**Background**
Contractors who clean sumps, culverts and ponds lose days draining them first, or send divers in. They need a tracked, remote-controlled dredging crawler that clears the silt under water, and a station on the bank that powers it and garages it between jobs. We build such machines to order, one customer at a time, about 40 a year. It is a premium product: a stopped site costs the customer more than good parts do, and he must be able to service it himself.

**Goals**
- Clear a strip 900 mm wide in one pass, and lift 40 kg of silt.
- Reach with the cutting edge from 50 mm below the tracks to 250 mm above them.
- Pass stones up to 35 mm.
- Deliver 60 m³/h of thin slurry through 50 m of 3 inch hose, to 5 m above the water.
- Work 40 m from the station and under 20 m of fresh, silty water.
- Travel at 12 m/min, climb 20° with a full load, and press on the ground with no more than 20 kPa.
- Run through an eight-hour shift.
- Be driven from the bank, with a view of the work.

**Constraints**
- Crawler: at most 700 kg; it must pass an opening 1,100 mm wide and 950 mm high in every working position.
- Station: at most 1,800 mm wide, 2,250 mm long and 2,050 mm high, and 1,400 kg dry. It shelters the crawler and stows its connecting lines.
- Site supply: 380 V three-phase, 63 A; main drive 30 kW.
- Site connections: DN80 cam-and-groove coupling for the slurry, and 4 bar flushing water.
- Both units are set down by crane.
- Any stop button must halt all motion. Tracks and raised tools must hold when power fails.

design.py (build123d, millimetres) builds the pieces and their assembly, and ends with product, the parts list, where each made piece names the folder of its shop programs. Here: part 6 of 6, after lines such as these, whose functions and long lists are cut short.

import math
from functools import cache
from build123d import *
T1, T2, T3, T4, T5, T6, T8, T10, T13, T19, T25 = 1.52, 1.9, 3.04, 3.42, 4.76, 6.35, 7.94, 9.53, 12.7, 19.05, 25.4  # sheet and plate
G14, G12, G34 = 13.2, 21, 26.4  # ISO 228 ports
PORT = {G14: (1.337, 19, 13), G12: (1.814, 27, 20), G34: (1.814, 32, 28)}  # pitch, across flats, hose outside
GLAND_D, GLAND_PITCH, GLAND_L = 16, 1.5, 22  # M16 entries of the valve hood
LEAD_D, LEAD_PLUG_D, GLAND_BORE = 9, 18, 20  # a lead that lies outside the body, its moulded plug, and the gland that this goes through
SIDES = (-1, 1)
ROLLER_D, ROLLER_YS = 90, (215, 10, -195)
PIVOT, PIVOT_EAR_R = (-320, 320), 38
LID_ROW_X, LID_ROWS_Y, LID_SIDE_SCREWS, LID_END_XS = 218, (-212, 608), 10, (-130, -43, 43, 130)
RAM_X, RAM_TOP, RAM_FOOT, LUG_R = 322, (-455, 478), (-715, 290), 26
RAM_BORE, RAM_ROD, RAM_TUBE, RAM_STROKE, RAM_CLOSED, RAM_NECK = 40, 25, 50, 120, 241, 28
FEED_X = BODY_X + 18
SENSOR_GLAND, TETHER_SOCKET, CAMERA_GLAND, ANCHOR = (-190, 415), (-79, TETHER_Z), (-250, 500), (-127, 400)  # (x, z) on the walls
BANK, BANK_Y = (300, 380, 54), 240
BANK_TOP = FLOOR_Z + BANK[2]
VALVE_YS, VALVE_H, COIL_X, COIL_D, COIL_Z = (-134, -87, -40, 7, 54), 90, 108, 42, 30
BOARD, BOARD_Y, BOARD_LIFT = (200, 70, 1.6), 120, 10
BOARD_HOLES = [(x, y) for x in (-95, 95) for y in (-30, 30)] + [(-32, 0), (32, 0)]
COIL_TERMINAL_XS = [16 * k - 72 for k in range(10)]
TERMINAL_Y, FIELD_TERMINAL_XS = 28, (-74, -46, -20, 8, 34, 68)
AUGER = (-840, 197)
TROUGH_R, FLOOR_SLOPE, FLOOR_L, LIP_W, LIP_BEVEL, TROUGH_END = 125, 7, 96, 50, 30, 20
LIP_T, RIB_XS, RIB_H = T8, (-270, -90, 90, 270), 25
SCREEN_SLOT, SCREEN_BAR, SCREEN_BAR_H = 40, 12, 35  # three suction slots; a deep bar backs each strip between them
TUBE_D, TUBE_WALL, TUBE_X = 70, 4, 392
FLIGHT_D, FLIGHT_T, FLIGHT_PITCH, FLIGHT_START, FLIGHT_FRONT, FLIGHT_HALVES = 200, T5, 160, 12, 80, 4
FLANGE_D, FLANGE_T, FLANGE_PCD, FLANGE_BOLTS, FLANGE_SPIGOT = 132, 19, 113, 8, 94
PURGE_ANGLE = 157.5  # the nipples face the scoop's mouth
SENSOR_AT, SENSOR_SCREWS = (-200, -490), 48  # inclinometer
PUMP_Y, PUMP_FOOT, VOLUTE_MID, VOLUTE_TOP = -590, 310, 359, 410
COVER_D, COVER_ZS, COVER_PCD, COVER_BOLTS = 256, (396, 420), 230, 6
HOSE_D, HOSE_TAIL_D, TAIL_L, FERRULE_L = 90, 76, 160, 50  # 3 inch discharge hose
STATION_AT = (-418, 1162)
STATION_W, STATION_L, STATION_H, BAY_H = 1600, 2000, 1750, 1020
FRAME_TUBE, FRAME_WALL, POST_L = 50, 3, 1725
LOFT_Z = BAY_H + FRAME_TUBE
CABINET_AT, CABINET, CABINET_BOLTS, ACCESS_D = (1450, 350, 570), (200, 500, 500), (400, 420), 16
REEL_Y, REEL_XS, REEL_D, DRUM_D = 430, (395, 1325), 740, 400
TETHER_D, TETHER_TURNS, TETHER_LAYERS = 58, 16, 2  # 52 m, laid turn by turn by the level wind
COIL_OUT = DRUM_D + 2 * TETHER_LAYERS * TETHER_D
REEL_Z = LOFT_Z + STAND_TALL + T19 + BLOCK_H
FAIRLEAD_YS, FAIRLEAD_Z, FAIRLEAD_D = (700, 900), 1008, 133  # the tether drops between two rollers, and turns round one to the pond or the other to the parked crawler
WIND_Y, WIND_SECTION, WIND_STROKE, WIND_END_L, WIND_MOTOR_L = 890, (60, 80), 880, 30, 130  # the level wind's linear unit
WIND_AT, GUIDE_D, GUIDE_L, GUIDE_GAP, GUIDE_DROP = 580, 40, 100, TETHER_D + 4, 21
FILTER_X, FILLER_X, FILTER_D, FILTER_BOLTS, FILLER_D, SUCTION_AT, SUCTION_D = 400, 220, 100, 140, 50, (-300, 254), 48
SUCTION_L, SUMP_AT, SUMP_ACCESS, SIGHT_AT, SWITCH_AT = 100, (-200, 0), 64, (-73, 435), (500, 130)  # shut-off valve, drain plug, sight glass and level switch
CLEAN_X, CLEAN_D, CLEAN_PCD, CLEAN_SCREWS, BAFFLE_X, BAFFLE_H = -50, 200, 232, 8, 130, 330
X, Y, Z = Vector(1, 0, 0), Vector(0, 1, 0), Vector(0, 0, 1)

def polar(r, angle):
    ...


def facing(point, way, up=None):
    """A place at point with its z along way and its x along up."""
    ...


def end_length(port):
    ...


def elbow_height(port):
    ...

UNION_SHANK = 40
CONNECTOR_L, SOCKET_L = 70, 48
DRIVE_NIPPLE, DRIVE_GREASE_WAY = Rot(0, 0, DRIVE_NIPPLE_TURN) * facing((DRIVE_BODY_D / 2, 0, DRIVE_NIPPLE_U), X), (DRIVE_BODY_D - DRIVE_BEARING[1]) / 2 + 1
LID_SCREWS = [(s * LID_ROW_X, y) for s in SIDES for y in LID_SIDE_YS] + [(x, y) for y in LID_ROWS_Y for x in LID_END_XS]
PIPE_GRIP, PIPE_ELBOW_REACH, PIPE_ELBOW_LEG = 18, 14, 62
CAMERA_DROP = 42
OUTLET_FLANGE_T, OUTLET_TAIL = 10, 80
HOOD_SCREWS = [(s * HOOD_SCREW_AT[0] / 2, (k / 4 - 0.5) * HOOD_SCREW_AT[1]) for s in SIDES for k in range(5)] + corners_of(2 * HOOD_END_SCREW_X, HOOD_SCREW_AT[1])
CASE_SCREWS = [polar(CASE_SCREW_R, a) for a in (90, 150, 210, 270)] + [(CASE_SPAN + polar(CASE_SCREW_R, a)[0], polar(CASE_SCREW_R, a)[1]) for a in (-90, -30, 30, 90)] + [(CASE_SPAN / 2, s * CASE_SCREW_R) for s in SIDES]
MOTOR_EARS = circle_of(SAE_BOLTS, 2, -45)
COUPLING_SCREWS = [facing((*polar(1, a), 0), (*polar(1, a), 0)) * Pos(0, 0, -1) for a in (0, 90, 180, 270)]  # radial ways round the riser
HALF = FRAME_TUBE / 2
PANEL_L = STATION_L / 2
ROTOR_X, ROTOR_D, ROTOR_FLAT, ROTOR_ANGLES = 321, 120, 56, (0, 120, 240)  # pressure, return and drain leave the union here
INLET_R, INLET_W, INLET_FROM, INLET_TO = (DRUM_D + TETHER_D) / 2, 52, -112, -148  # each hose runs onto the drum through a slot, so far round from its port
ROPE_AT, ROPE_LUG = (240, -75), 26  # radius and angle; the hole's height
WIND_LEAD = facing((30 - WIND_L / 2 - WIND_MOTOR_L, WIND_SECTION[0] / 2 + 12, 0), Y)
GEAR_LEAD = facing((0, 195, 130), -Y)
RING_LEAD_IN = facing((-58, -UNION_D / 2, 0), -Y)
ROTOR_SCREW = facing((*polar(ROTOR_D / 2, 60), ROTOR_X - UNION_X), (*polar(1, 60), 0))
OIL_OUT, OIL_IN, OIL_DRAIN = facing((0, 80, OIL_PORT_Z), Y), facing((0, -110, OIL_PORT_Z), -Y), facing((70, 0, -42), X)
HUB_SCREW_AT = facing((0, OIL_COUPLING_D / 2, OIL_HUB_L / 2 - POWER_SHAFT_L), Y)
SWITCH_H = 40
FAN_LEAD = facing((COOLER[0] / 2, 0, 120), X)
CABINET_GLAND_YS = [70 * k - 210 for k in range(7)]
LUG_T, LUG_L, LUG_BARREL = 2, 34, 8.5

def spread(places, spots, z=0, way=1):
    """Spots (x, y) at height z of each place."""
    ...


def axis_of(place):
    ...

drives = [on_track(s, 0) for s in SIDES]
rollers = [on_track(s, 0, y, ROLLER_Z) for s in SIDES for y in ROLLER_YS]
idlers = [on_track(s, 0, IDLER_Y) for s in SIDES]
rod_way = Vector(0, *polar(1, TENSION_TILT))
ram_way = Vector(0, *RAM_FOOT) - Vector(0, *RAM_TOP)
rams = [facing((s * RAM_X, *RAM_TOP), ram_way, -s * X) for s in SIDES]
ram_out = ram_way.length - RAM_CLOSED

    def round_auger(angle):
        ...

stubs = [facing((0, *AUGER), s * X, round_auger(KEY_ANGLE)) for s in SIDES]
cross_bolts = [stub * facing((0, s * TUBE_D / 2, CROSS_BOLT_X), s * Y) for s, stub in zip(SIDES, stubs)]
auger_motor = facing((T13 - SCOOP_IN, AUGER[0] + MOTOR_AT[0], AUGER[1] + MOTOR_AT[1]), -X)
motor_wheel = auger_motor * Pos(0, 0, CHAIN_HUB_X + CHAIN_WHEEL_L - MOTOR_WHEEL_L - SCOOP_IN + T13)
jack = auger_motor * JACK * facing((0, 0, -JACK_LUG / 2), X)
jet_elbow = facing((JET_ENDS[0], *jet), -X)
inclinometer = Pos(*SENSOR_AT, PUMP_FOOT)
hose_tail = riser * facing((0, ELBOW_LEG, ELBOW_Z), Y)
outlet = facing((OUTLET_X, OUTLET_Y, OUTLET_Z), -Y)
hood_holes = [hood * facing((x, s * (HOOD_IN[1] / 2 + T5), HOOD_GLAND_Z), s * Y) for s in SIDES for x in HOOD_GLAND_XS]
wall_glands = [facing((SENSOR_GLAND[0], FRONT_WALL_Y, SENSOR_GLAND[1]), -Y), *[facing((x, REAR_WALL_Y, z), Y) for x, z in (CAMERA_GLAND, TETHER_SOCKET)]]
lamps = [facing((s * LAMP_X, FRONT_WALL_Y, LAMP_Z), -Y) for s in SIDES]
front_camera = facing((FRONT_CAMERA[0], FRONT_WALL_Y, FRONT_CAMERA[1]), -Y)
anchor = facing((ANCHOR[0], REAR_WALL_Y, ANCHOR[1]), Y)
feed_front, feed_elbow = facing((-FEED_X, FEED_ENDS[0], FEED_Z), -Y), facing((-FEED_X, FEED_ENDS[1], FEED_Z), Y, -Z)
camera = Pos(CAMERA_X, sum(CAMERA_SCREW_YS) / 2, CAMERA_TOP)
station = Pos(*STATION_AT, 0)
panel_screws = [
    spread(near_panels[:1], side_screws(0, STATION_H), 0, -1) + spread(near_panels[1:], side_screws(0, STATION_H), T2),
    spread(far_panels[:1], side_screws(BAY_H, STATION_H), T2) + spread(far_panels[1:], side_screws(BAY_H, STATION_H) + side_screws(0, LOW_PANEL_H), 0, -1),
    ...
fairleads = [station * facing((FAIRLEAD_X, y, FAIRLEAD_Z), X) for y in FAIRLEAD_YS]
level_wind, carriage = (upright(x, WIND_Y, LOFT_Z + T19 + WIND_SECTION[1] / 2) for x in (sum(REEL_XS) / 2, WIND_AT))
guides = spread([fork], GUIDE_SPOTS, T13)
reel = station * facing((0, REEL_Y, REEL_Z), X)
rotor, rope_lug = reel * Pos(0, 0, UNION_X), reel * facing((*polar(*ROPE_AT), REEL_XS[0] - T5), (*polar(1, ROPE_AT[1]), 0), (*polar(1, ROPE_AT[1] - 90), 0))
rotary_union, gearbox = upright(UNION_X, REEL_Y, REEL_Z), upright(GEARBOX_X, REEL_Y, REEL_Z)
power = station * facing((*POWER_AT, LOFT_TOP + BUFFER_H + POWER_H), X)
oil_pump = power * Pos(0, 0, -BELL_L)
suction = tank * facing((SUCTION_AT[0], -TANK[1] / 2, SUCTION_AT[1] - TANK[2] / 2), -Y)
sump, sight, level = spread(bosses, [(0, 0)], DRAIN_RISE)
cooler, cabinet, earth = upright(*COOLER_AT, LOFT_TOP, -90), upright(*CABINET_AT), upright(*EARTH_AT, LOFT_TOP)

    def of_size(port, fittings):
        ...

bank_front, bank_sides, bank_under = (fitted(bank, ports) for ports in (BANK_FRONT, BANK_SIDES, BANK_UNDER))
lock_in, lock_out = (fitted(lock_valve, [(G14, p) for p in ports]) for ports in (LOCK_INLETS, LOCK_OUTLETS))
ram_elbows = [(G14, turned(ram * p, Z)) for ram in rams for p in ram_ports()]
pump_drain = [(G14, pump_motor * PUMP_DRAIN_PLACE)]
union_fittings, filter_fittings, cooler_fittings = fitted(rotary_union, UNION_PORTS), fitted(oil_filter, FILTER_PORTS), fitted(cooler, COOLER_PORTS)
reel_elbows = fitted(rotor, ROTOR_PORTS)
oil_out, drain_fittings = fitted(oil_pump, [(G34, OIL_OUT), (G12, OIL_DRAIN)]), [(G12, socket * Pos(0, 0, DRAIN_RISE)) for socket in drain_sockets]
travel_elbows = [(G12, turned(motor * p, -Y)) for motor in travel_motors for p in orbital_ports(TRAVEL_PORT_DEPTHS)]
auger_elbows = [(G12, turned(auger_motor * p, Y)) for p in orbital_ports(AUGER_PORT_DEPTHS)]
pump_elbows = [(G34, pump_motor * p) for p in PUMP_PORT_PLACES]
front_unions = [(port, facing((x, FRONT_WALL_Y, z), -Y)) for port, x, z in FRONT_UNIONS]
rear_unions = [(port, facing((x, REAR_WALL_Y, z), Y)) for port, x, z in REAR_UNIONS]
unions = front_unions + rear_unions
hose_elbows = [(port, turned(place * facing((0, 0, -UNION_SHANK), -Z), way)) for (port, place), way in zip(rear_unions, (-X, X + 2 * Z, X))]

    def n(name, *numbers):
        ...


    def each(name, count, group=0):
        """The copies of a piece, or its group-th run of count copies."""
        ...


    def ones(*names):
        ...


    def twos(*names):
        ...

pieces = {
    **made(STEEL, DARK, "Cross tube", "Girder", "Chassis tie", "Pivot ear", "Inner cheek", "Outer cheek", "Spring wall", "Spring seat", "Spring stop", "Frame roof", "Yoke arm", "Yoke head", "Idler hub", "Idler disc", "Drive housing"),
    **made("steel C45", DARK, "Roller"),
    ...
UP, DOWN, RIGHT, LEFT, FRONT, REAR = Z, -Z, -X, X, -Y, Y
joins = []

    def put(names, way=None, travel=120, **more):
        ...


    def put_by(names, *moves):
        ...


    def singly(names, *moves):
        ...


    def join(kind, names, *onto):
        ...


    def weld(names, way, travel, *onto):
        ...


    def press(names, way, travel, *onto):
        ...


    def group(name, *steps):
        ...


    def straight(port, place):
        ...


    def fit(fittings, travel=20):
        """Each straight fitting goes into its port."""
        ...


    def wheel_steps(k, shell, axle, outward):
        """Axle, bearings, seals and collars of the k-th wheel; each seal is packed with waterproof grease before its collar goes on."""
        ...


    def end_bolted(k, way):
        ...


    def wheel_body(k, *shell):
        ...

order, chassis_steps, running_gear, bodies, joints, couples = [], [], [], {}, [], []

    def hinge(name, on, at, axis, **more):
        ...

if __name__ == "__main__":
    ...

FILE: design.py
    for i, (s, hand) in enumerate(zip(SIDES, ("right", "left"))):
        out, k = s * X, i + 1
        girder, inner, outer, housing, shaft, sprocket = (f"{name}-{k}" for name in ("Girder", "Inner cheek", "Outer cheek", "Drive housing", "Drive shaft", "Sprocket"))
        chassis_steps += [
            weld(girder, out, 60, *twos("Cross tube")),
            weld(inner, out, 30, *twos("Cross tube")),
            weld(f"Spring wall-{k}", out, 30, inner),
            weld(outer, out, 30, f"Spring wall-{k}"),
            weld(f"Frame roof-{k}", UP, 30, inner, outer),
            weld(f"Pivot ear-{k}", UP, 60, "Cross tube-1"),
        ]
        bodies[f"{hand} sprocket"] = [shaft, sprocket, f"Hub-{k}", f"Hub cap-{k}", f"Shaft cap-{k}", f"Drive nut-{k}", f"Travel motor shaft-{k}", *each("Drive bearing cone", 2, i), *each("Hub screw", 6, i), *each("Hub cap screw", 6, i)]
        hinge(f"{hand} sprocket", "crawler", drives[i].position, X)
        for j in range(len(ROLLER_YS)):
            w, name = 3 * i + j, f"{hand} roller {j + 1}"
            order.append(group(name, put(f"Roller-{w + 1}"), *wheel_steps(w, f"Roller-{w + 1}", f"Roller axle-{w + 1}", out)))
            running_gear += [put(f"@{name}", DOWN, 100), put(each("Axle shim", 2, w), DOWN, 70), put(f"Axle bolt-{w + 1}", -out, 28)]
            bodies[name] = wheel_body(w, f"Roller-{w + 1}")
            hinge(name, "crawler", rollers[w].position, X)
            couples.append({"follows": name, "drive": f"{hand} sprocket", "between": [f"Roller-{w + 1}", sprocket], "belt": f"Track-{k}"})
        bodies[f"{hand} idler"] = wheel_body(6 + i, f"Idler hub-{k}", f"Idler disc-{k}")
        hinge(f"{hand} idler", "crawler", idlers[i].position, X)
        couples.append({"follows": f"{hand} idler", "drive": f"{hand} sprocket", "between": [f"Idler disc-{k}", sprocket], "belt": f"Track-{k}"})
        cups, cones, arms = each("Drive bearing cup", 2, i), each("Drive bearing cone", 2, i), each("Yoke arm", 2, i)
        skirt = f"{hand.title()} side plate-1"
        join("press", cones, shaft)
        join("press", cups, housing)
        order += [
            group(
                f"{hand} idler", put(f"Idler hub-{k}"), weld(f"Idler disc-{k}", out, 70, f"Idler hub-{k}"), *wheel_steps(6 + i, f"Idler hub-{k}", f"Idler axle-{k}", out),
                put(f"Idler shim-{2 * k - 1}", -out, 30), put(f"Idler shim-{2 * k}", out, 30),
            ),
            group(
                f"{hand} spring", put(f"Spring seat-{k}"), weld(f"Spring stop-{k}", rod_way, 20, f"Spring seat-{k}"), put(f"Recoil spring-{k}", rod_way, 250),
                put(each("Cage rod", 2, i), rod_way, 40), put(each("Cage nut", 2, i), -rod_way, 20),
            ),
            group(f"{hand} skirt", put(skirt), weld(f"Tail plate-{k}", REAR, 20, skirt), weld(f"Edge strip-{k}", REAR, 20, f"Tail plate-{k}")),
            group(
                f"{hand} tensioner", put(f"Yoke head-{k}"), weld(arms[0], -out, 20, f"Yoke head-{k}"), weld(arms[1], out, 20, f"Yoke head-{k}"), weld(f"Tension rod-{k}", rod_way, 25, f"Yoke head-{k}"),  # 309L filler
                put(f"Tension nut-{k + 2}", rod_way, 370), put(f"Tension nut-{k}", rod_way, 350), put(f"@{hand} spring", rod_way, 350),
            ),
            group(
                f"{hand} drive", put(housing), put([cups[1], cones[1]], out, 40), press([f"Drive seal-{k}"], out, 20, housing), put(shaft, out, 120),
                put([cups[0], cones[0]], -out, 50), put(f"Drive nut-{k}", -out, 30), press([f"Shaft cap-{k}"], out, 15, shaft), put(f"Travel motor O-ring-{k}", -out, 10),
                put(f"Grease nipple-{k + 6}", axis_of(drives[i] * DRIVE_NIPPLE), 8),
            ),
        ]
        running_gear += [
            put_by(f"@{hand} tensioner", -rod_way * 75, FRONT * 790), put(each("Cage nut", 2, 2 + i), rod_way, 60),  # these nuts draw the spring to its length
            put(f"@{hand} idler", FRONT, 230), *end_bolted(8 + i, -out),
            put_by(f"@{hand} drive", -out * 90, REAR * 220), put_by(each("Housing screw", 6, i), -out * 90, REAR * 250),
            put(sprocket, out, 30), put(f"Hub-{k}", out, 20), put(each("Hub screw", 6, i), out, 85), put(f"Hub cap-{k}", out, 20), put(each("Hub cap screw", 6, i), out, 15),
            put_by([f"Travel motor-{k}", f"Travel motor shaft-{k}"], -out * 62, REAR * 220), put_by(each("Travel motor screw", 2, i), -out * 38, DOWN * 120),
            put(each("Medium elbow", 2, i), UP, 20), put(f"Track-{k}", in_place="wound"),  # the endless track is levered on with the idler run back
            put(f"@{hand} skirt", out, 60), put(each("Axle bolt", 3, 2 + i), out, 28),
        ]
        bodies[f"{hand} barrel"] = [f"Cylinder barrel-{k}", *each("Small elbow", 2, i)]
        bodies[f"{hand} rod"] = [f"Cylinder rod-{k}"]
        hinge(f"{hand} barrel", "crawler", rams[i].position, X, range=[-30, 12])
        joints.append({"name": f"{hand} rod", "type": "slide", "on": f"{hand} barrel", "moves": f"{hand} rod", "at": list(rams[i].position), "axis": list(ram_way.normalized()), "range": [-ram_out, RAM_STROKE - ram_out]})

    def pinned(k, s):
        return [put_by(f"Pin-{k}", s * X * 50, *[REAR * 70] * (k > 4)), put(f"Grease nipple-{k}", s * X, 8), *end_bolted(k, -s * X)]

    def union_steps(fittings, way):
        names = [f"{ {G14: 'Small', G12: 'Medium', G34: 'Large'}[port]} union-{[p is place for p in of_size(port, unions)].index(True) + 1}" for port, place in fittings]
        return [put(names, way, 45), put_by([name.replace("-", " nut-") for name in names], -way * 64, UP * 260)]

    def housing_steps(k, inward):
        """An auger bearing's housing, with its seals, nipple and guard."""
        housing = f"Bearing housing-{k}"
        return [
            put(housing, inward, 50), put_by(each("Flange bolt", FLANGE_BOLTS, k - 1), inward * 45, FRONT * 260), press([f"Auger seal-{k}"], inward, 30, housing), press([f"Dirt seal-{k}"], inward, 20, housing),
            put(f"Grease nipple-{k + 8}", round_auger(PURGE_ANGLE), 8), put(f"Seal guard-{k}", inward, 15),
        ]

    def rim_under(x, y):
        return "Brow-1" if y == LID_ROWS_Y[0] else "Rear rim-1" if x in LID_END_XS else "Right shoulder-1" if x < 0 else "Left shoulder-1"

    def weld_rim(sheet, way, travel, *onto):
        """A sheet under the lid gets its clinch nuts before it is welded on."""
        nuts = [f"Lid nut-{k}" for k, spot in enumerate(LID_SCREWS, 1) if rim_under(*spot) == sheet]
        order.append(group(f"{sheet} with nuts", put(sheet), press(nuts, DOWN, 10, *[sheet] * len(nuts))))
        join("weld", [sheet], *onto)
        return put(f"@{sheet} with nuts", way, travel)

    flight_steps = []
    for s, name in zip(SIDES, ("Right flight", "Left flight")):
        flight_steps += [weld(copy, s * X, TUBE_X + 90, "Auger tube-1") for copy in each(name, FLIGHT_HALVES)]

    order += [
        group("chassis", put(twos("Cross tube")), *chassis_steps, weld("Chassis tie-1", UP, 30, *twos("Girder", "Pivot ear")), weld("Chassis tie-2", UP, 30, *twos("Girder")), *running_gear),
        group("rail", put("Hose rail-1"), *[weld(name, REAR, 820, "Hose rail-1") for name in each("Rail bracket", 3)]),
        group("saddle", put("Tether saddle-1"), weld("Tail lug-1", RIGHT, 20, "Tether saddle-1"), weld("Saddle cheek-1", LEFT, 20, "Tether saddle-1")),
        group("feed line", put("Feed pipe-1"), put("Pipe clamp-1", FRONT, 90), put("Pipe clamp-2", REAR, 130), put("Pipe ferrule-1", FRONT, 25), put("Pipe elbow-1", REAR, 25)),
        group(
            "hood", put("Hood flange-1"), weld("Hood-1", UP, 30, "Hood flange-1"), weld("Hood end-1", FRONT, 30, "Hood flange-1", "Hood-1"), weld("Hood end-2", REAR, 30, "Hood flange-1", "Hood-1"),
            put(each("Hood socket", 4), FRONT, 15), put(each("Gland nut", 4), REAR, 15), put([*n("Hood socket", 5, 6), *twos("Hood vent plug")], REAR, 15), put(each("Gland nut", 4, 1), FRONT, 15),
        ),
        group(
            "valve pack", put("Valve bank-1"), put(each("Board pillar", len(BOARD_HOLES)), UP, 10), put("Driver board-1", UP, 80), put(each("Board screw", len(BOARD_HOLES)), UP, 10),
            # the sockets' tails reach the board while the hood lies beside it; the leads from outside are plugged in later
            put("Hood seal-1", UP, 90), put("@hood", UP, 90), put(each("Hood screw", len(HOOD_SCREWS)), UP, 150), *fit(bank_front),
            put("Anode-1", REAR, 10), put(twos("Anode screw"), REAR, 55),  # their threads are left bare, to connect it
        ),
        group(
            "body", put("Deck-1"), weld("Front wall-1", UP, 30, "Deck-1"), weld("Rear wall-1", UP, 30, "Deck-1"), weld("Anchor post-1", FRONT, 30, "Deck-1", "Rear wall-1"),
            weld(twos("Lifting lug", "Cylinder lug"), FRONT, 30, "Deck-1", "Front wall-1"),
            weld("Wing-1", FRONT, 30, "Deck-1", "Cylinder lug-1"), weld("Wing-2", FRONT, 30, "Deck-1", "Cylinder lug-2"),
            weld_rim("Right shoulder-1", RIGHT + UP, 60, "Deck-1", "Front wall-1", "Rear wall-1", "Wing-1"), weld_rim("Left shoulder-1", LEFT + UP, 60, "Deck-1", "Front wall-1", "Rear wall-1", "Wing-2"),
            weld(twos("Clamp plate"), LEFT, 30, "Right shoulder-1"),
            weld_rim("Brow-1", UP, 60, "Front wall-1", "Right shoulder-1", "Left shoulder-1"), weld_rim("Rear rim-1", UP, 30, "Rear wall-1", "Anchor post-1", "Right shoulder-1", "Left shoulder-1"),
            put("@saddle", REAR, 30), weld(twos("Camera cheek"), REAR, 30, "Rear wall-1"), weld("Camera roof-1", UP, 30, *twos("Camera cheek")), weld("Outlet bracket-1", REAR, 30, "Rear wall-1"),
            weld(twos("Outlet gusset"), REAR, 30, "Rear wall-1", "Outlet bracket-1"), put("@rail", RIGHT, 30), put(twos("Wing bolt"), FRONT, 15),
            put("@valve pack", UP, 280), put(each("Bank bolt", 4), DOWN, 25), *fit(bank_under),
            *[put_by(straight(port, place), axis_of(place) * 20, REAR * (510 - place.position.Y), axis_of(place) * -80, UP * 260) for port, place in bank_sides],
        ),
        group("lid", put("Lid-1"), weld("Lid handle-1", UP, 20, "Lid-1")),
        group("auger", put("Auger tube-1"), *flight_steps, weld("Auger bush-1", RIGHT, 80, "Auger tube-1"), weld("Auger bush-2", LEFT, 80, "Auger tube-1")),
        *[group(f"{name} stub", put(stub), press([f"Auger bearing inner-{k}", f"Auger bearing outer-{k}"], way, 120, stub)) for k, name, stub, way in ((1, "drive", "Drive stub-1", LEFT), (2, "idle", "Idle stub-1", RIGHT))],
        group("chain case", put("Case flange-1"), weld("Case rim-1", RIGHT, 30, "Case flange-1"), weld("Case rim-2", RIGHT, 70, "Case flange-1", "Case rim-1"), weld("Case face-1", RIGHT, 20, *twos("Case rim"))),
        group(
            "auger motor", put("Motor plate-1"), weld("Jack lug-1", LEFT, 10, "Motor plate-1"), put("Jack nut-1", axis_of(jack), 10), put("Jack screw-1", axis_of(jack), 55),
            put("Auger motor O-ring-1", LEFT, 10), put(ones("Auger motor", "Auger motor shaft"), LEFT, 75), put("Motor plate O-ring-1", RIGHT, 60),
            *[
                put_by(f"{name}-{k}", LEFT * far, (ear.position - auger_motor.position) * 1.5)
                for name, first, far in (("Auger motor washer", 5, 12), ("Auger motor bolt", 1, 42)) for k, ear in enumerate(spread([auger_motor], MOTOR_EARS), first)
            ],
        ),
        group("motor box", put("Motor box-1"), weld("Motor guard-1", FRONT, 10, "Motor box-1")),
        group(
            "jet bar", put("Jet bar-1"), put("Jet clamp-1", RIGHT, 140), put("Jet clamp-2", LEFT, 70), put(twos("Jet set screw"), FRONT, 15), put("Pipe elbow-2", RIGHT, 25), put("Jet bar cap-1", LEFT, 25),
        ),
        group("pump shaft", put("Pump shaft-1"), press(ones("Radial bearing inner", "Radial bearing outer"), DOWN, 120, "Pump shaft-1")),
        group(
            "pump core", put("Pedestal-1"), put("@pump shaft", DOWN, 110), put("Circlip-2", DOWN, 100),
            press(ones("Thrust bearing inner", "Thrust bearing outer"), UP, 50, "Pump shaft-1", "Pedestal-1"), put("Circlip-3", UP, 20), put("Pump nut-1", UP, 20),
            put(ones("Seal cartridge", "Seal sleeve"), DOWN, 100), put("Pedestal O-ring-1", DOWN, 80), put("Pump cover-1", DOWN, 80), put("Cover O-ring-1", DOWN, 60),
            put("Impeller key-1", LEFT, 10), put("Impeller-1", DOWN, 50), put("Impeller washer-1", DOWN, 30), put("Lock washer-10", DOWN, 30), put("Impeller bolt-1", DOWN, 30),
            put("Filler plug-2", LEFT, 12), put("Filler plug-3", REAR, 12),  # once the seal's room is filled with 30 mL of biodegradable ISO VG 32 oil
        ),
        group("casing", put("Volute-1"), put("Wear plate-1", UP, 100), put(each("Liner screw", 4), DOWN, 20)),
        group(
            "riser", put("Riser coupling-1"), weld("Riser pipe-1", UP, 20, "Riser coupling-1"), weld("Elbow-1", UP, 20, "Riser pipe-1"), weld("Hose tail-1", REAR, 20, "Elbow-1"),
            put("Riser O-ring-1", DOWN, 30), put("Hose ferrule-2", REAR, 60),
        ),
        group(
            "head", put("Scoop shell-1"), weld("Scoop lip-1", FRONT, 20, "Scoop shell-1"), weld(each("Floor rib", len(RIB_XS)), DOWN, 50, *ones("Scoop shell", "Scoop lip")), weld("Top bar-1", UP, 20, "Scoop shell-1"),
            weld("Drive cheek-1", RIGHT, 20, *ones("Scoop shell", "Scoop lip", "Top bar")), weld("Far cheek-1", LEFT, 20, *ones("Scoop shell", "Scoop lip", "Top bar")),
            weld([*each("Plate stud", 4), "Jack stop-1"], LEFT, 15, "Drive cheek-1"),
            weld(each("Rod lug", 4), REAR + UP, 40, "Scoop shell-1"), weld(twos("Lift arm"), REAR, 60, "Scoop shell-1"),
            weld(twos("Screen bar"), REAR, 120, "Scoop shell-1"), weld("Duct floor-1", REAR, 80, "Scoop shell-1", *twos("Screen bar")),
            weld(twos("Duct side"), REAR, 420, "Scoop shell-1", "Duct floor-1"), weld("Pump deck-1", UP, 70, *twos("Lift arm", "Duct side"), *ones("Duct floor", "Scoop shell")),
            press(["Arm bush-1"], RIGHT, 30, "Lift arm-1"), press(["Arm bush-2"], LEFT, 30, "Lift arm-2"),
            *housing_steps(1, LEFT), *housing_steps(2, RIGHT),
            # the housings' flanges go on with flange sealant; both bearings and the chain case are filled with grease, and the nipples are pumped until it shows at the guards
            put("@auger", FRONT, 260), put("@drive stub", RIGHT, 150), put("@idle stub", LEFT, 150), put("Circlip-1", RIGHT, 50), put("Circlip-4", LEFT, 20), press(["End cap-1"], LEFT, 15, "Bearing housing-2"),
            put(twos("Guard set screw"), axis_of(cross_bolts[0]), 60),  # each guard lies against its stub's shoulder
            put(twos("Cross bolt"), axis_of(cross_bolts[0]), 110), *singly(twos("Cross nut"), -axis_of(cross_bolts[0]) * 35, UP * 140, FRONT * 260),
            put(each("Top bar nut", 4), UP, 20), put("@jet bar", UP, 60), put(each("Jet clamp screw", 4), UP, 30),

            # the chain is set from outside: with these four nuts eased, the jack screw is run in finger-tight, turned back a third of a turn and locked
            put("@auger motor", LEFT, 70), put(each("Auger motor washer", 4), LEFT, 25), put(each("Auger motor nut", 4), LEFT, 25),
            put("@motor box", LEFT, 210), put("Motor box end-1", LEFT, 15), put(each("Motor box bolt", 4), LEFT, 25), put(twos("Banjo"), UP, 15), put(twos("Banjo bolt"), UP, 55),
            put("Stub key-1", Plane(stubs[0]).x_dir, 12), put("Stub key-2", -Plane(stubs[0]).x_dir, 12),
            put(ones("Auger chain wheel", "Motor chain wheel"), RIGHT, 50), put("Chain wheel set screw-1", Plane(motor_wheel).y_dir, 20),
            *end_bolted(7, RIGHT), put("Chain-1", in_place="wound"), put("Case gasket-1", RIGHT, 75), put("@chain case", RIGHT, 75), put(each("Case screw", len(CASE_SCREWS)), RIGHT, 75), put("Filler plug-1", RIGHT, 12),
            put("Inclinometer-1", UP, 30), put(twos("Inclinometer screw"), UP, 30),
            put("@casing", UP, 60), put(each("Pump screw", 4), DOWN, 30), put("@pump core", UP, 100), put(each("Cover bolt", COVER_BOLTS), UP, 30),
            put(twos("Flange post"), UP, 100), put("Motor flange-1", UP, 50), put(twos("Post bolt"), UP, 115),
            put("Flange O-ring-1", UP, 10), put(ones("Pump motor", "Pump motor shaft"), UP, 50), put(each("Pump motor screw", 4), UP, 125),
            put("Motor sleeve-1", UP, 160), put("Rating plate-1", RIGHT + FRONT, 15), put("Motor cap-1", UP, 40), put(twos("Motor cap screw"), UP, 20), put(twos("Large elbow"), UP, 20), *fit(pump_drain),
            put("@riser", UP, 50), *[put(f"Riser screw-{k}", axis_of(way), 15) for k, way in enumerate(COUPLING_SCREWS, 1)],
        ),
        group("lock valve", put("Lock valve-1"), *fit(lock_in + lock_out)),
        group("outlet", put("Outlet coupling-1"), put("Hose ferrule-1", FRONT, 60)),
        group(
            "crawler", put("@chassis"), put("@body", UP, 90), put(each("Deck bolt", 8), UP, 20),
            *union_steps(front_unions, FRONT), *union_steps(rear_unions, REAR), put("@lock valve", FRONT, 100), put(twos("Lock valve screw"), FRONT, 70), put(twos("Lock valve nut"), REAR, 70),
            put(["Lamp-1", "Lamp lens-1"], FRONT, 70), put(["Lamp-2", "Lamp lens-2"], FRONT, 70), put(ones("Cable gland", "Gland insert"), FRONT, 15), put("Front camera-1", FRONT, 70),
            # each lead's plug goes ahead of it through wall and nut
            *singly(n("Wall nut", 1, 4), REAR * 70, LEFT * 50), put_by("Wall nut-5", REAR * 70, RIGHT * 50), put_by("Wall nut-6", REAR * 70, RIGHT * 130),
            put("Anchor eye-1", REAR, 30), put(["Cable gland-2", "Gland insert-2"], REAR, 15), put("Tether connector-1", REAR, 15), put_by("Wall nut-2", FRONT * 70, LEFT * 100), put_by("Wall nut-3", FRONT * 70),
            *singly([*twos("Large hose elbow"), "Medium hose elbow-1"], FRONT * 30, UP * 260),
            put("Camera-1", REAR, 140), put(twos("Camera screw"), UP, 15), put("@outlet", FRONT, 90), put(each("Outlet screw", 4), FRONT, 80), put(each("Outlet nut", 4), REAR, 70), put("@feed line", RIGHT, 50), put(each("Pipe clamp screw", 4), RIGHT, 45),
            *[step for k, s in enumerate(SIDES, 1) for step in (put([f"Cylinder barrel-{k}", f"Cylinder rod-{k}"], FRONT, 240), *pinned(k + 2, s))], put(each("Small elbow", 2), LEFT, 20), put(each("Small elbow", 2, 1), RIGHT, 20),
            put("@head", FRONT, 420), *[step for k, s in enumerate(SIDES, 1) for step in pinned(k, s) + pinned(k + 4, s)],
            put("@lid", UP, 15), put(each("Lid screw", len(LID_SCREWS)), UP, 15), put(ones("Radio", "Radio stop bar"), UP, 60),
        ),
    ]
    join("weld", each("Rail bracket", 3), "Right shoulder-1")
    join("weld", ones("Tail lug", "Saddle cheek"), "Rear wall-1")
    join("crimp", each("Top bar nut", 4), "Top bar-1")  # rivet nuts are upset behind the wall
    joins += [
        ["Pipe ferrule-1", "Feed pipe-1", "crimp"], ["Pipe elbow-1", "Feed pipe-1", "crimp"], ["Pipe elbow-2", "Jet bar-1", "crimp"], ["Jet bar cap-1", "Jet bar-1", "crimp"],
        ["Hose ferrule-1", "Outlet coupling-1", "crimp"], ["Hose ferrule-2", "Hose tail-1", "crimp"],  # the hose's wall lies between ferrule and tail
        ["Pipe clamp-1", "Feed pipe-1", "clamp"], ["Pipe clamp-2", "Feed pipe-1", "clamp"], ["Circlip-1", "Bearing housing-1", "snap"], ["Circlip-2", "Pedestal-1", "snap"], ["Circlip-3", "Pedestal-1", "snap"],
        ["Circlip-4", "Bearing housing-2", "snap"], ["Placard-1", "Vent panel-1", "glue"], ["Rating plate-1", "Motor sleeve-1", "glue"], ["Roof seal-1", "Roof bearer-1", "glue"],
        ["Radio-1", "Lid-1", "rests"],  # set down there; the driver takes it off before the crawler moves
    ]

    near_posts, far_posts, front_posts, rear_posts = (["Corner post-1", "Mirrored post-1"], ["Mirrored post-2", "Corner post-2"], ["Corner post-1", "Mirrored post-2"], ["Mirrored post-1", "Corner post-2"])

    def member_behind(screw):
        """The frame's tube that holds a panel screw's nut."""
        x, y, z = screw.position - axis_of(screw) * HALF - station.position
        far_side, at_end, level = int(x > STATION_W / 2), not FRAME_TUBE < y < STATION_L - FRAME_TUBE, sum(z > h for h in (FRAME_TUBE, LOFT_Z))
        if at_end and not FRAME_TUBE < x < STATION_W - FRAME_TUBE:
            return (near_posts, far_posts)[far_side][y > PANEL_L]
        if at_end:
            return f"{'Eaves' if level == 2 else 'Cross'} rail-{1 + (y > PANEL_L)}"
        if FRAME_TUBE < x < STATION_W - FRAME_TUBE:
            return "Roof bearer-1"
        if abs(y - PANEL_L) < HALF:
            return f"{'Lower' if z < BAY_H else 'Upper'} post-{far_side + 1}"
        return f"Roof rail-{far_side + 1}" if level == 2 else f"Side rail-{2 * level + far_side + 1}"

    nut_steps, screw_steps, first, flanges = [], [], 1, ones("Slotted flange", "Reel flange")
    for screws, way in zip(panel_screws, (RIGHT, LEFT, FRONT, REAR, UP)):
        numbers = range(first, first + len(screws))
        joins += [[nut, member_behind(screw), "crimp"] for nut, screw in zip(n("Panel nut", *numbers), screws)]  # upset behind the wall
        nut_steps.append(put(n("Panel nut", *numbers), way, 20))
        screw_steps.append(put(n("Panel screw", *numbers), way, 20))
        first += len(screws)
    order += [
        group(
            "reel", put("Reel shaft-1"), weld("Drum disc-1", LEFT, 15, "Reel shaft-1"), weld("Reel drive end-1", LEFT, 15, "Drum disc-1"),  # both lengths lie in one row of V-blocks
            weld("Slotted flange-1", RIGHT, 340, "Reel shaft-1"), weld("Reel flange-1", LEFT, 220, "Reel drive end-1"), weld("Rope lug-1", RIGHT, 20, "Slotted flange-1"),
            weld("Reel drum-1", UP, 390, *flanges, "Drum disc-1"), weld("Reel drum-2", DOWN, 390, *flanges, "Reel drum-1"),
            put(ones("Rotary union", "Rotary union rotor"), RIGHT, 290), put("Reel set screw-3", axis_of(rotor * ROTOR_SCREW), 45),
            *[put(name, axis_of(place), 20) for name, (_, place) in zip(("Large elbow-3", "Large elbow-4", "Medium elbow-5"), reel_elbows)],
            put(["Pillow block-1", "Pillow block ring-1"], RIGHT, 70), put(["Pillow block-2", "Pillow block ring-2"], LEFT, 200), put("Reel key-1", UP, 15),
            put(ones("Reel gearmotor", "Reel gearmotor output"), LEFT, 140), put(twos("Reel set screw"), UP, 15),
        ),
        group(
            "tank", put("Tank bottom-1"), weld("Baffle-1", UP, 20, "Tank bottom-1"), weld("Tank top-1", UP + REAR, 30, "Tank bottom-1", "Baffle-1"),
            weld("Tank end-1", RIGHT, 20, *ones("Tank bottom", "Tank top")), weld("Tank end-2", LEFT, 20, *ones("Tank bottom", "Tank top")),
            weld(twos("Tank foot"), DOWN, 20, "Tank bottom-1"), weld("Suction stub-1", FRONT, 30, "Tank bottom-1"), weld("Filler neck-1", UP, 30, "Tank top-1"),
            weld(twos("Drain socket"), FRONT, 30, "Tank bottom-1"), weld(ones("Filter ring", "Cover ring"), UP, 20, "Tank top-1"),
            weld("Tank boss-1", DOWN, 10, "Tank bottom-1"), weld("Tank boss-2", REAR, 10, "Tank top-1"), weld("Tank boss-3", UP, 10, "Tank top-1"),
            put("Drain plug-1", DOWN, 15), put("Sight glass-1", REAR, 15), put("Level switch-1", UP, 155), put("Tank gasket-1", UP, 10), put("Tank cover-1", UP, 10), put(each("Tank cover screw", CLEAN_SCREWS), UP, 15),
            put("Return filter-1", UP, 270), put(each("Filter screw", 4), UP, 15), *fit(filter_fittings + drain_fittings),
        ),
        *[
            group(f"roof {k}", put(panel), press(each("Hatch nut", 4, k - 1), DOWN, 10, *[panel] * 4), weld(each("Roof rib", 2, k - 1), DOWN, 10, panel))  # in short stitches
            for k, panel in enumerate(twos("Roof panel"), 1)
        ],
        group(
            "level wind", put(ones("Level wind", "Level wind carriage")), put("Fork plate-1", FRONT, 10), put(each("Fork screw", 4), FRONT, 30),
            *[put([f"Guide roller-{k}", f"Guide roller stud-{k}"], FRONT, 20) for k in (1, 2)],
        ),
        group(
            "power unit", put(ones("Power motor", "Power motor shaft")), put("Jaw coupling-1", RIGHT, 60), put("Coupling set screw-1", axis_of(power * HUB_SCREW_AT), 25),
            put("Bell housing-1", RIGHT, 200), put(each("Bell housing bolt", 4), RIGHT, 40), put(ones("Oil pump", "Oil pump shaft"), RIGHT, 80), put(each("Oil pump bolt", 4), RIGHT, 45), *fit(oil_out),
        ),
        put([*twos("Corner post", "Mirrored post")]),
        weld(n("Side rail", 1, 3), RIGHT, 60, *near_posts), weld(n("Side rail", 2, 4), LEFT, 60, *far_posts), weld("Roof rail-1", RIGHT, 60, *near_posts), weld("Roof rail-2", LEFT, 60, *far_posts),
        weld("Lower post-1", RIGHT, 60, *n("Side rail", 1, 3)), weld("Lower post-2", LEFT, 60, *n("Side rail", 2, 4)),
        weld("Upper post-1", RIGHT, 60, "Side rail-3", "Roof rail-1"), weld("Upper post-2", LEFT, 60, "Side rail-4", "Roof rail-2"),
        weld(ones("Cross rail", "Eaves rail", "Cross bearer"), FRONT, 60, *front_posts), weld(["Cross rail-2", "Eaves rail-2", "Rear bar-1"], REAR, 60, *rear_posts),
        weld(n("Cross bearer", 2, 3), UP, 60, *n("Side rail", 3, 4)), weld("Bay post-1", FRONT, 60, "Cross bearer-1", "Cross rail-1"),
        weld(n("Short rail", 1, 2, 4), UP, 60, "Cross rail-1", "Cross bearer-2"), weld("Short rail-3", LEFT, 60, "Lower post-2", "Corner post-2"), weld(twos("Cabinet rail"), LEFT, 60, "Lower post-2", "Mirrored post-2"),
        *[weld(f"Post cap-{k}", UP, 40, post) for k, post in enumerate(twos("Corner post", "Mirrored post"), 1)],
        *[step for k, stand in enumerate(twos("Tall stand"), 1) for step in (weld(stand, UP, 30, f"Short rail-{k}"), weld(f"Stand plate-{k}", UP, 30, stand), weld(f"Torque pad-{k}", LEFT, 20, stand))],
        weld("Fairlead cheek-1", LEFT, 30, "Short rail-4"), weld("Fairlead cheek-2", RIGHT, 30, "Short rail-2"), weld("Level wind pad-1", UP, 20, "Short rail-2"), weld("Level wind pad-2", UP, 20, "Short rail-4"),
        weld("Loft deck-1", UP, 30, *n("Cross bearer", 2, 3), "Cross rail-2"), weld("Roof bearer-1", UP, 60, *twos("Roof rail")),
        *nut_steps, *[put([f"Fairlead-{k}", f"Fairlead axle-{k}"], DOWN, 180) for k in (1, 2)], put(each("Fairlead shim", 4), DOWN, 125), put(twos("Fairlead bolt"), RIGHT, 35), put(each("Fairlead bolt", 2, 1), LEFT, 35),
        put("@level wind", UP, 700), put(each("Level wind screw", 4), UP, 100),
        put("@reel", UP, 780), *singly(each("Stand bolt", 4), UP * 41), put(twos("Torque bolt"), LEFT, 50),
        *fit(union_fittings), put("Tether coil-1", in_place="wound"),
        put(each("Motor mount", 4), UP, 50), put(each("Mount nut", 4), DOWN, 45), put("@power unit", UP, 700), put(each("Mount nut", 4, 1), UP, 22),
        put_by("@tank", UP * 40, FRONT * 25, UP * 700), put("Oil cooler-1", UP, 30), put(each("Foot bolt", 8), UP, 30), put(each("Foot nut", 8), DOWN, 20), *fit(cooler_fittings),
        put("Earth lug-1", UP, 10), put("Earth bolt-1", UP, 25), put("Earth nut-1", DOWN, 20),  # on a spot masked from the paint
        put("Control cabinet-1", RIGHT, 250), put(each("Cabinet screw", 4), LEFT, 65), put("Stop button-1", LEFT, 35), put("Stop button-2", REAR, 35), put("Mains inlet-1", REAR, 20), put(each("Inlet screw", 4), REAR, 90),
        put(ones("Slit panel", "Tall panel"), RIGHT, 20), screw_steps[0], put([*twos("Upper panel"), "Low panel-1"], LEFT, 20), screw_steps[1],
        put("Vent panel-1", FRONT, 20), put("Header plate-1", FRONT, 10), screw_steps[2], put("Placard-1", FRONT, 10), put("Vent panel-2", REAR, 20), screw_steps[3],
        put("Roof seal-1", UP, 10), put("@roof 1", UP, 100), put("@roof 2", UP, 100), screw_steps[4],
        put(twos("Hatch"), UP, 10), put(each("Hatch screw", 8), UP, 15), put(each("Lifting eye", 4), UP, 40),
        put("@crawler", FRONT, 300),
    ]

    def built_in(name):
        """All copies that a group of the order holds."""
        steps = next(g["steps"] for g in order if g.get("group") == name)
        return [copy for step in steps for item in step["put"] for copy in (built_in(item[1:]) if item[0] == "@" else [item])]

    bodies["auger"] = [*built_in("auger"), *twos("Auger bearing inner", "Cross bolt", "Cross nut", "Stub key", "Seal guard", "Guard set screw"), *ones("Drive stub", "Idle stub", "Auger chain wheel"), "End washer-7", "Lock washer-7", "End bolt-7"]
    bodies["auger motor"] = ones("Auger motor shaft", "Motor chain wheel", "Chain wheel set screw")
    bodies["impeller"] = [*ones("Impeller", "Impeller key", "Pump shaft", "Seal sleeve", "Radial bearing inner", "Thrust bearing inner", "Pump nut", "Pump motor shaft", "Impeller washer", "Impeller bolt"), "Lock washer-10"]
    bodies["reel"] = [*flanges, *ones("Reel shaft", "Reel drive end", "Drum disc", "Rope lug", "Tether coil", "Reel key", "Reel gearmotor output", "Rotary union rotor"), *twos("Reel drum", "Pillow block ring"), *each("Reel set screw", 3)]
    bodies["reel"] += [*n("Large elbow", 3, 4), "Medium elbow-5"]
    bodies["level wind"] = [*ones("Level wind carriage", "Fork plate"), *each("Fork screw", 4), *twos("Guide roller stud")]
    bodies.update({"fairlead": ["Fairlead-1"], "rear fairlead": ["Fairlead-2"], "right guide": ["Guide roller-1"], "left guide": ["Guide roller-2"]})
    bodies["power pack"] = ones("Power motor shaft", "Jaw coupling", "Coupling set screw", "Oil pump shaft")

    def rest_of(names):
        taken = {copy for body in bodies.values() for copy in body}
        return [copy for copy in names if copy not in taken]

    bodies["lift"] = rest_of(built_in("head")) + [copy for name in ("Pin", "Grease nipple", "End washer", "Lock washer", "End bolt") for copy in n(name, 5, 6)]
    bodies["crawler"] = rest_of(built_in("crawler"))
    hinge("lift", "crawler", (0, *PIVOT), -X, range=[-11, 23], holds_by=["Cylinder barrel-1", "Cylinder rod-1"])  # the cylinders' whole stroke; the lock valve holds their oil
    hinge("auger", "lift", (0, *AUGER), X)
    hinge("auger motor", "lift", auger_motor.position, X)
    hinge("impeller", "lift", (0, PUMP_Y, VOLUTE_MID), Z)
    hinge("reel", "station", reel.position, X)
    hinge("fairlead", "station", fairleads[0].position, X)
    hinge("rear fairlead", "station", fairleads[1].position, X)
    joints.append({"name": "level wind", "type": "slide", "on": "station", "moves": "level wind", "at": list(carriage.position), "axis": list(X), "range": [(sum(REEL_XS) + s * WIND_STROKE) / 2 - WIND_AT for s in SIDES]})
    hinge("right guide", "level wind", guides[0].position, Y)
    hinge("left guide", "level wind", guides[1].position, Y)
    hinge("power pack", "station", power.position, X)
    couples.append({"follows": "auger", "drive": "auger motor", "between": ones("Auger chain wheel", "Motor chain wheel"), "belt": "Chain-1"})

    # ================================================================ hoses and cables
    # Supply: 380 V 63 A at the cabinet's inlet. Through isolator and earth-leakage breaker it feeds the soft starter of the 30 kW motor
    #   (57 A, 4 x 16 mm2), the reel's inverter (1.9 A), the cooler fan's contactor (1 A) and a 24 V 10 A supply, each behind its own breaker.
    # Reel: the inverter runs its motor by torque, so that the tether stays at about 500 N whatever the crawler does: the crawler draws it off, and the
    #   reel takes it back. The PLC counts turns by the encoder, and stops the tracks with three turns left. The brake holds only at rest, and the
    #   clutch slips at 600 N m if the crawler pulls against it. Motor, brake and encoder share one hybrid cable.
    # Level wind: the PLC sets its fork from the reel's encoder, 58 mm a turn, out over the first layer and back over the second, and stops the reel if it lags
    #   by half a turn. Its servo takes 2.5 A of the 24 V supply and its orders by RS-485, in one cable.
    # Earth: from the inlet to the cabinet's bar, in each motor's cable, and by 16 mm2 to the bolt in the welded frame.
    # 24 V, 5.5 A at most: through slip ring and tether (2 x 2.5 mm2, 4 V lost, so the supply is set to 27 V; an RS-485 pair and two video pairs)
    #   to the driver board and its 7.5 A fuse. The board switches ten valve coils (0.83 A each, one of each pair at a time) and two lamps
    #   (0.42 A each), feeds both cameras and the inclinometer, and makes its own 5 V. The cabinet sends either view to the radio's screen.
    # Stop: the cabinet's two buttons and the radio's stop bar open the safety relay, which drops motor, reel, level wind and 24 V. The spools then
    #   centre, the counterbalance valves hold the tracks and the lock valve holds the head. The tank's switch stops the motor when 40 L are lost, or at 70 C.
    # Oil: 90 L/min at 160 bar from tank and pump through rotary union and tether to the valve bank; back through cooler and filter, and the
    #   drains straight to the tank. At full flow the tether loses 15 bar each way and the valves 10, which leaves 120 bar across the motors.
    #   Up to 12 kW become heat. All DN19 hoses are compact two-wire, ISO 11237, for 160 bar and more, of the grade that bends to R80.
    def via(body, point, way):
        return [body, list(point), list(Vector(way).normalized())]

    def leaves(body, place):
        return via(body, place.position, axis_of(place))

    def enters(body, place):
        return via(body, place.position, -axis_of(place))

    def mouth(port, place):
        return place * Pos(0, 0, 8 + end_length(port))

    def inner_mouth(port, place):
        return place * facing((0, 0, -UNION_SHANK), -Z)

    def elbow_mouth(port, place):
        return place * facing((port / 2 + end_length(port), 0, elbow_height(port)), X)

    def through(gland, way=-1):
        """Both ends of a gland, going in against its z."""
        return [via("crawler", (gland * Pos(0, 0, z)).position, way * axis_of(gland)) for z in (GLAND_L, -12)][::-way]

    def in_station(point, way):
        return via("station", Vector(*STATION_AT) + Vector(point), way)

    def line(d, *points, finish="black rubber"):
        cables.append({"d": d, "finish": finish, "through": list(points)})

    def hose(first, *points, **more):
        line(PORT[first[0]][2], *points, **more)

    cables, BRAID, board_top = [], "#8f8a7e rubber", BANK_TOP + BOARD_LIFT + BOARD[2]
    line(
        HOSE_D, leaves("lift", hose_tail * Pos(0, 0, TAIL_L)), via("crawler", (278, -125, 696), (0.75, 1, -0.02)), via("crawler", (408, 170, 690), REAR),
        via("crawler", (286, 415, 702), (-1.15, 1, 0.06)), enters("crawler", outlet * Pos(0, 0, OUTLET_TAIL)), finish="#a39886 rubber",
    )
    # flushing water for the jet bar; its last hose goes on to the site's 4 bar supply
    pipe_mouth = facing((PIPE_ELBOW_LEG, 0, PIPE_ELBOW_REACH), X)
    line(
        30, leaves("crawler", feed_front * Pos(0, 0, 40)), via("crawler", (-442, -270, 492), (0, -1, 0.35)), via("crawler", (-442, -440, 620), (0, -1, 0.95)),
        via("lift", (-448, -660, 706), FRONT), via("lift", (-450, -816, 590), (0.1, -0.65, -1)), enters("lift", jet_elbow * pipe_mouth),
    )
    line(30, leaves("crawler", feed_elbow * pipe_mouth), via("crawler", (-FEED_X, 710, 250), (0, 0.55, -1)), via("crawler", (-FEED_X, 830, 20), (0, 0.45, -1)))
    # oil inside the crawler
    for port, union in zip(bank_front, front_unions):
        hose(port, leaves("crawler", mouth(*port)), enters("crawler", inner_mouth(*union)))
    for port, inlet in zip(bank_front[-2:], lock_in):
        hose(port, leaves("crawler", mouth(*port)), enters("crawler", mouth(*inlet)))
    for port, elbow, bight in zip(bank_sides, hose_elbows, ((-335, 420, 408), (350, 380, 470), (335, 420, 408))):
        hose(port, leaves("crawler", mouth(*port)), via("crawler", bight, REAR), enters("crawler", elbow_mouth(*elbow)))
    for port, elbow in zip(bank_under, travel_elbows):
        hose(port, leaves("crawler", mouth(*port)), enters("crawler", elbow_mouth(*elbow)))
    # oil to the head, with a bight for the lift
    for union, elbow, x in zip(front_unions, auger_elbows, (-232, -180)):
        hose(union, leaves("crawler", mouth(*union)), via("lift", (x, -520, 590), (-0.45, -1, 0)), enters("lift", elbow_mouth(*elbow)), finish=BRAID)
    for union, elbow, xs in zip(front_unions[2::2], pump_elbows, ((-42, -42), (64, 44))):
        low, high = via("crawler", (xs[0], -390, 440), (0, -1, 1.3)), via("lift", (xs[1], -430, 656), (0, -1, 1.3))
        hose(union, leaves("crawler", mouth(*union)), low, high, enters("lift", elbow_mouth(*elbow)), finish=BRAID)
    hose(front_unions[3], leaves("crawler", mouth(*front_unions[3])), via("lift", (4, -420, 528), UP), enters("lift", mouth(*pump_drain[0])), finish=BRAID)
    for k, (s, hand) in enumerate(zip(SIDES, ("right", "left"))):
        lower, upper = lock_out[2 * k : 2 * k + 2]
        head_end, rod_end = ram_elbows[2 * k : 2 * k + 2]
        hose(upper, leaves("crawler", mouth(*upper)), via("crawler", (s * 200, -440, 575), (s, -0.7, 0)), enters(f"{hand} barrel", elbow_mouth(*head_end)))
        hose(lower, leaves("crawler", mouth(*lower)), via("crawler", (s * 190, -510, 510), (s * 0.7, -1, -0.1)), enters(f"{hand} barrel", elbow_mouth(*rod_end)))
    # the tether: from the back of the reel through the fork and round the front roller, then fanned out to the rear wall
    def tether(x, aside, out):
        """The way of a strand that lies so far aside and outward of the tether's middle, and ends at x."""
        wound, bent = (COIL_OUT - TETHER_D) / 2 + out, (FAIRLEAD_D + TETHER_D) / 2 + out
        run, drop = FAIRLEAD_YS[0] - REEL_Y, REEL_Z - FAIRLEAD_Z
        lean = math.degrees(math.atan2(run, drop) - math.asin((wound - bent) / math.hypot(run, drop)))

        def round_about(y, z, r, angle, heading):
            return in_station(Vector(WIND_AT + aside, y, z) + Vector(0, *polar(r, angle)), (0, *polar(1, heading - 90)))

        start = round_about(REEL_Y, REEL_Z, COIL_OUT / 2, lean - math.degrees(math.acos(2 * wound / COIL_OUT)), lean)
        return [start, *[round_about(FAIRLEAD_YS[0], FAIRLEAD_Z, bent, a, a) for a in (lean, -45)], via("station", (x / 2 + 140, 1480, 680 - 1.5 * out), (-0.12, -1, -0.5))]

    for union, lay in zip(rear_unions, ((-14.5, 0), (0, 19.5), (14.5, 0))):
        hose(union, *tether(union[1].position.X, *lay), enters("crawler", mouth(*union)))

    def terminal(x, row):
        return via("crawler", (x, BANK_Y + BOARD_Y + row * TERMINAL_Y, board_top + 10), DOWN)

    def plug(k):
        return enters("crawler", hood_holes[k] * Pos(0, 0, SOCKET_L))

    line(9, *tether(TETHER_SOCKET[0], -4, -17), enters("crawler", wall_glands[2] * Pos(0, 0, CONNECTOR_L)))
    line(9, through(wall_glands[2])[1], via("crawler", (TETHER_SOCKET[0], 592, 448), UP), via("crawler", (0, 560, 535), (1, -0.6, 0.2)), plug(7))
    line(6, *tether(ANCHOR[0], -14, -19), enters("crawler", anchor * Pos(0, 0, 64)), finish="stainless steel")  # the wire rope that takes its pull
    # the board's loads
    for unit_at, k in ((lamps[0], 0), (front_camera, 2), (lamps[1], 3)):
        line(6, leaves("crawler", unit_at * facing((0, 0, -18), -Z)), plug(k))
    line(
        LEAD_D, leaves("lift", inclinometer * facing((0, 32, 15), Y)), via("lift", (SENSOR_AT[0], -370, 430), (0, 1, 0.5)), *through(wall_glands[0]),
        via("crawler", (-120, -100, 500), (0.8, 0.6, 0.3)), plug(1),
    )
    line(LEAD_D, leaves("crawler", camera * facing((0, 0, -CAMERA_DROP - 32), -Z)), *through(wall_glands[1]), plug(4))
    for k, x in zip((4, 0, 1, 2, 3, 7), FIELD_TERMINAL_XS):  # the sockets' tails; the rear ones lie in a loop
        start, s = leaves("crawler", hood_holes[k] * facing((0, 0, -12), -Z)), math.copysign(1, x)
        loop = [via("crawler", (s * 102, 260, 544), FRONT), via("crawler", (s * 80, 200, 544), -s * X), via("crawler", (s * 58, 260, 544), REAR)] * (k > 3)
        line(6, start, *loop, via("crawler", (x, 320, 540), REAR), terminal(x, 1))
    plugs = [(-1, y) for y in VALVE_YS[::-1]] + [(1, y) for y in VALVE_YS]
    for (s, y), x in zip(plugs, COIL_TERMINAL_XS):
        top = BANK_TOP + COIL_Z + 40
        line(4, via("crawler", (s * (COIL_X - 36), BANK_Y + y, top), UP), via("crawler", (x, BANK_Y + BOARD_Y - TERMINAL_Y - 22, top + 24), REAR), terminal(x, -1))
    # on the reel, from the rotary union in a spiral through the flange to the tether's inner end
    def on_reel(r, angle, x, outward=0, inward=0.25):
        way = Vector(*polar(1, angle - 90 + outward), inward)
        return leaves("reel", reel * facing((*polar(r, angle), x), way))

    for elbow, a in zip(reel_elbows, ROTOR_ANGLES):
        hose(elbow, leaves("reel", elbow_mouth(*elbow)), on_reel(190, a - 88, ROTOR_X + 26, 23), on_reel(INLET_R, a - 138, REEL_XS[0]))
    a = ROTOR_ANGLES[2]  # the slip ring's lead goes with the drain hose
    line(9, on_reel(ROTOR_D / 2, a - 50, ROTOR_X + 14, 60, 0), on_reel(165, a - 95, ROTOR_X + 42, 35, 0.15), on_reel(INLET_R - 16, a - 138, REEL_XS[0]))
    line(6, on_reel(ROPE_AT[0] + T10, ROPE_AT[1], REEL_XS[0] - T5 - ROPE_LUG, 30, 0), on_reel(INLET_R + 19, -130, REEL_XS[0], 0, 0.15), finish="stainless steel")
    # oil and power in the station
    pressure, back, drain = (mouth(*port) for port in union_fittings)
    line(SUCTION_D + 4, leaves("station", suction * Pos(0, 0, SUCTION_L)), enters("station", oil_pump * OIL_IN))
    hose(oil_out[0], leaves("station", mouth(*oil_out[0])), in_station((262, 780, 1386), (-0.12, -1, 0.05)), enters("station", pressure))
    hose(
        oil_out[0], leaves("station", back), in_station((190, 1000, 1240), (-0.1, 1, -0.45)), in_station((170, 1300, 1136), REAR), in_station((370, 1496, 1130), LEFT),
        in_station((1050, 1496, 1130), LEFT), enters("station", mouth(*cooler_fittings[1])),
    )
    hose(oil_out[0], leaves("station", mouth(*cooler_fittings[0])), in_station((1175, 1520, 1596), (-1, 0.15, 0.12)), enters("station", mouth(*filter_fittings[0])))
    hose(drain_fittings[0], leaves("station", drain), in_station((180, 1060, 1450), (-0.05, 1, 0.2)), enters("station", mouth(*drain_fittings[0])))
    hose(drain_fittings[1], leaves("station", mouth(*oil_out[1])), in_station((380, 1290, 1590), (-1, 0.6, 0)), enters("station", mouth(*drain_fittings[1])))
    ring_out, reel_out, level_out, fan_out, motor_out, wind_out, earth_out = (leaves("station", cabinet * Pos(0, y, CABINET[2] / 2 + 24)) for y in CABINET_GLAND_YS)
    line(12, ring_out, in_station((1445, 100, 1050), (-0.1, -0.3, 1)), in_station((1300, 36, 1110), RIGHT), in_station((320, 36, 1110), RIGHT), enters("station", rotary_union * RING_LEAD_IN))
    line(14, reel_out, in_station((1470, 220, 1380), (0, 0.1, 1)), in_station((1470, 400, 1520), REAR), enters("station", gearbox * GEAR_LEAD))
    line(6, level_out, in_station((1530, 290, 1400), UP), in_station((1530, 620, 1660), REAR), in_station((1300, 1740, 1690), (-0.7, 1, 0)), enters("station", level * Pos(0, 0, SWITCH_H)))
    line(10, fan_out, in_station((1525, 620, 1110), (0.1, 1, 0.3)), in_station((1525, 1250, 1110), REAR), enters("station", cooler * FAN_LEAD * Pos(0, 0, 20)))
    line(24, motor_out, in_station((1470, 720, 1110), (0, 1, 0.9)), in_station((1340, 985, 1400), (-0.7, 0.1, 1)), in_station((1080, 1000, 1570), RIGHT), enters("station", power * facing((235, 95, 200), Y)))
    line(
        9, wind_out, in_station((1420, 740, 1070), (0, 1, 0.4)), in_station((1420, 930, 1088), REAR), in_station((1350, 995, 1084), RIGHT), in_station((300, 995, 1100), RIGHT),
        enters("station", level_wind * WIND_LEAD),
    )
    line(7, earth_out, in_station((1440, 800, 1090), (0, 1, 0.2)), enters("station", earth * facing((0, -LUG_L, LUG_BARREL / 2 + 0.5), -Y)), finish="#9dbb2a plastic")
    product = {
        "name": "Tracked hydraulic dredging crawler with garage power station",
        "yearly": 40,
        "pieces": pieces,
        "bodies": {"station": [], **bodies},
        "joins": joins,
        "joints": [{"name": "travel", "type": "slide", "on": "station", "moves": "crawler", "at": [0, 0, 0], "axis": [0, -1, 0], "range": [0, 45000], "lifts_off": True}, *joints],
        "loops": [{"between": [f"{hand} rod", "lift"], "at": [s * RAM_X, *RAM_FOOT], "axis": [1, 0, 0]} for s, hand in zip(SIDES, ("right", "left"))],
        "couples": couples,
        "drives": [
            *[{"joint": f"{hand} sprocket", "by": [f"Travel motor-{k}", f"Travel motor shaft-{k}"], "rated": 320, "peak": 600, "speed": 102, "brake": True} for k, hand in ((1, "right"), (2, "left"))],
            {"joint": "lift", "by": ["Cylinder barrel-1", "Cylinder rod-1"], "rated": 3000, "peak": 3900, "speed": 8, "brake": True},  # both cylinders, pulling
            {"joint": "auger motor", "by": ones("Auger motor", "Auger motor shaft"), "rated": 310, "peak": 400, "speed": 210, "brake": False},
            {"joint": "impeller", "by": ones("Pump motor", "Pump motor shaft"), "rated": 58, "peak": 76, "speed": 13200, "brake": False},
            {"joint": "reel", "by": ones("Reel gearmotor", "Reel gearmotor output"), "rated": 400, "peak": 600, "speed": 60, "brake": True},
            {"joint": "level wind", "by": ones("Level wind", "Level wind carriage"), "rated": 1000, "peak": 1500, "speed": 25, "brake": False},
            {"joint": "power pack", "by": ones("Power motor", "Power motor shaft"), "rated": 195, "peak": 480, "speed": 8820, "brake": False},
        ],
        "tools": [{"on": "Scoop lip-1", "at": [0, AUGER[0] - TROUGH_R, AUGER[1] - TROUGH_R - 20], "payload_kg": 40}],
        "digs": ones("Scoop lip", "Scoop shell", "Drive cheek", "Far cheek") + each("Floor rib", len(RIB_XS)) + twos("Duct side") + ["Duct floor-1", "Case gasket-1", "Case flange-1"],
        "cables": cables,
        "order": order,
        "show": [
            {"move": {"lift": -4, "auger motor": -160, "impeller": 720, "power pack": 720}, "seconds": 1},
            {"move": {"travel": 550, "right sprocket": 250, "left sprocket": 250, "reel": -110, "level wind": 18, "auger motor": -680, "impeller": 3600, "power pack": 2520}, "seconds": 2.5, "steady": True},
            {"move": {"lift": 22, "power pack": 3600}, "seconds": 1.5},
            {"move": {"travel": 0, "right sprocket": 0, "left sprocket": 0, "reel": 0, "level wind": 0, "lift": 0, "power pack": 5040}, "seconds": 2},
        ],
        "spec": {
            "grams": 1600000,  # an estimate: 550 kg for the crawler and 1,050 kg for the dry station
            "volts": 380,
            "watts": 30000,
            # the slurry pump's 30 m head against a shut hose, and 20 m of water over the chain case and the valve hood
            "loads": [{"in": name, "bar": 3} for name in ones("Volute", "Pump cover", "Riser coupling")] + [{"in": name, "bar": 2} for name in ones("Drive cheek", "Case face", "Hood")],
            "flows": [
                {"of": "water", "bar": 3, "in": [0, PUMP_Y, PUMP_FOOT - 40], "out": list((hose_tail * Pos(0, 0, TAIL_L - 10)).position), "bore": SCREEN_SLOT},
                {"of": "water", "bar": 4, "in": list((feed_elbow * pipe_mouth * Pos(0, 0, -5)).position), "out": list((feed_front * Pos(0, 0, 35)).position), "bore": 16},
            ],
        },
    }
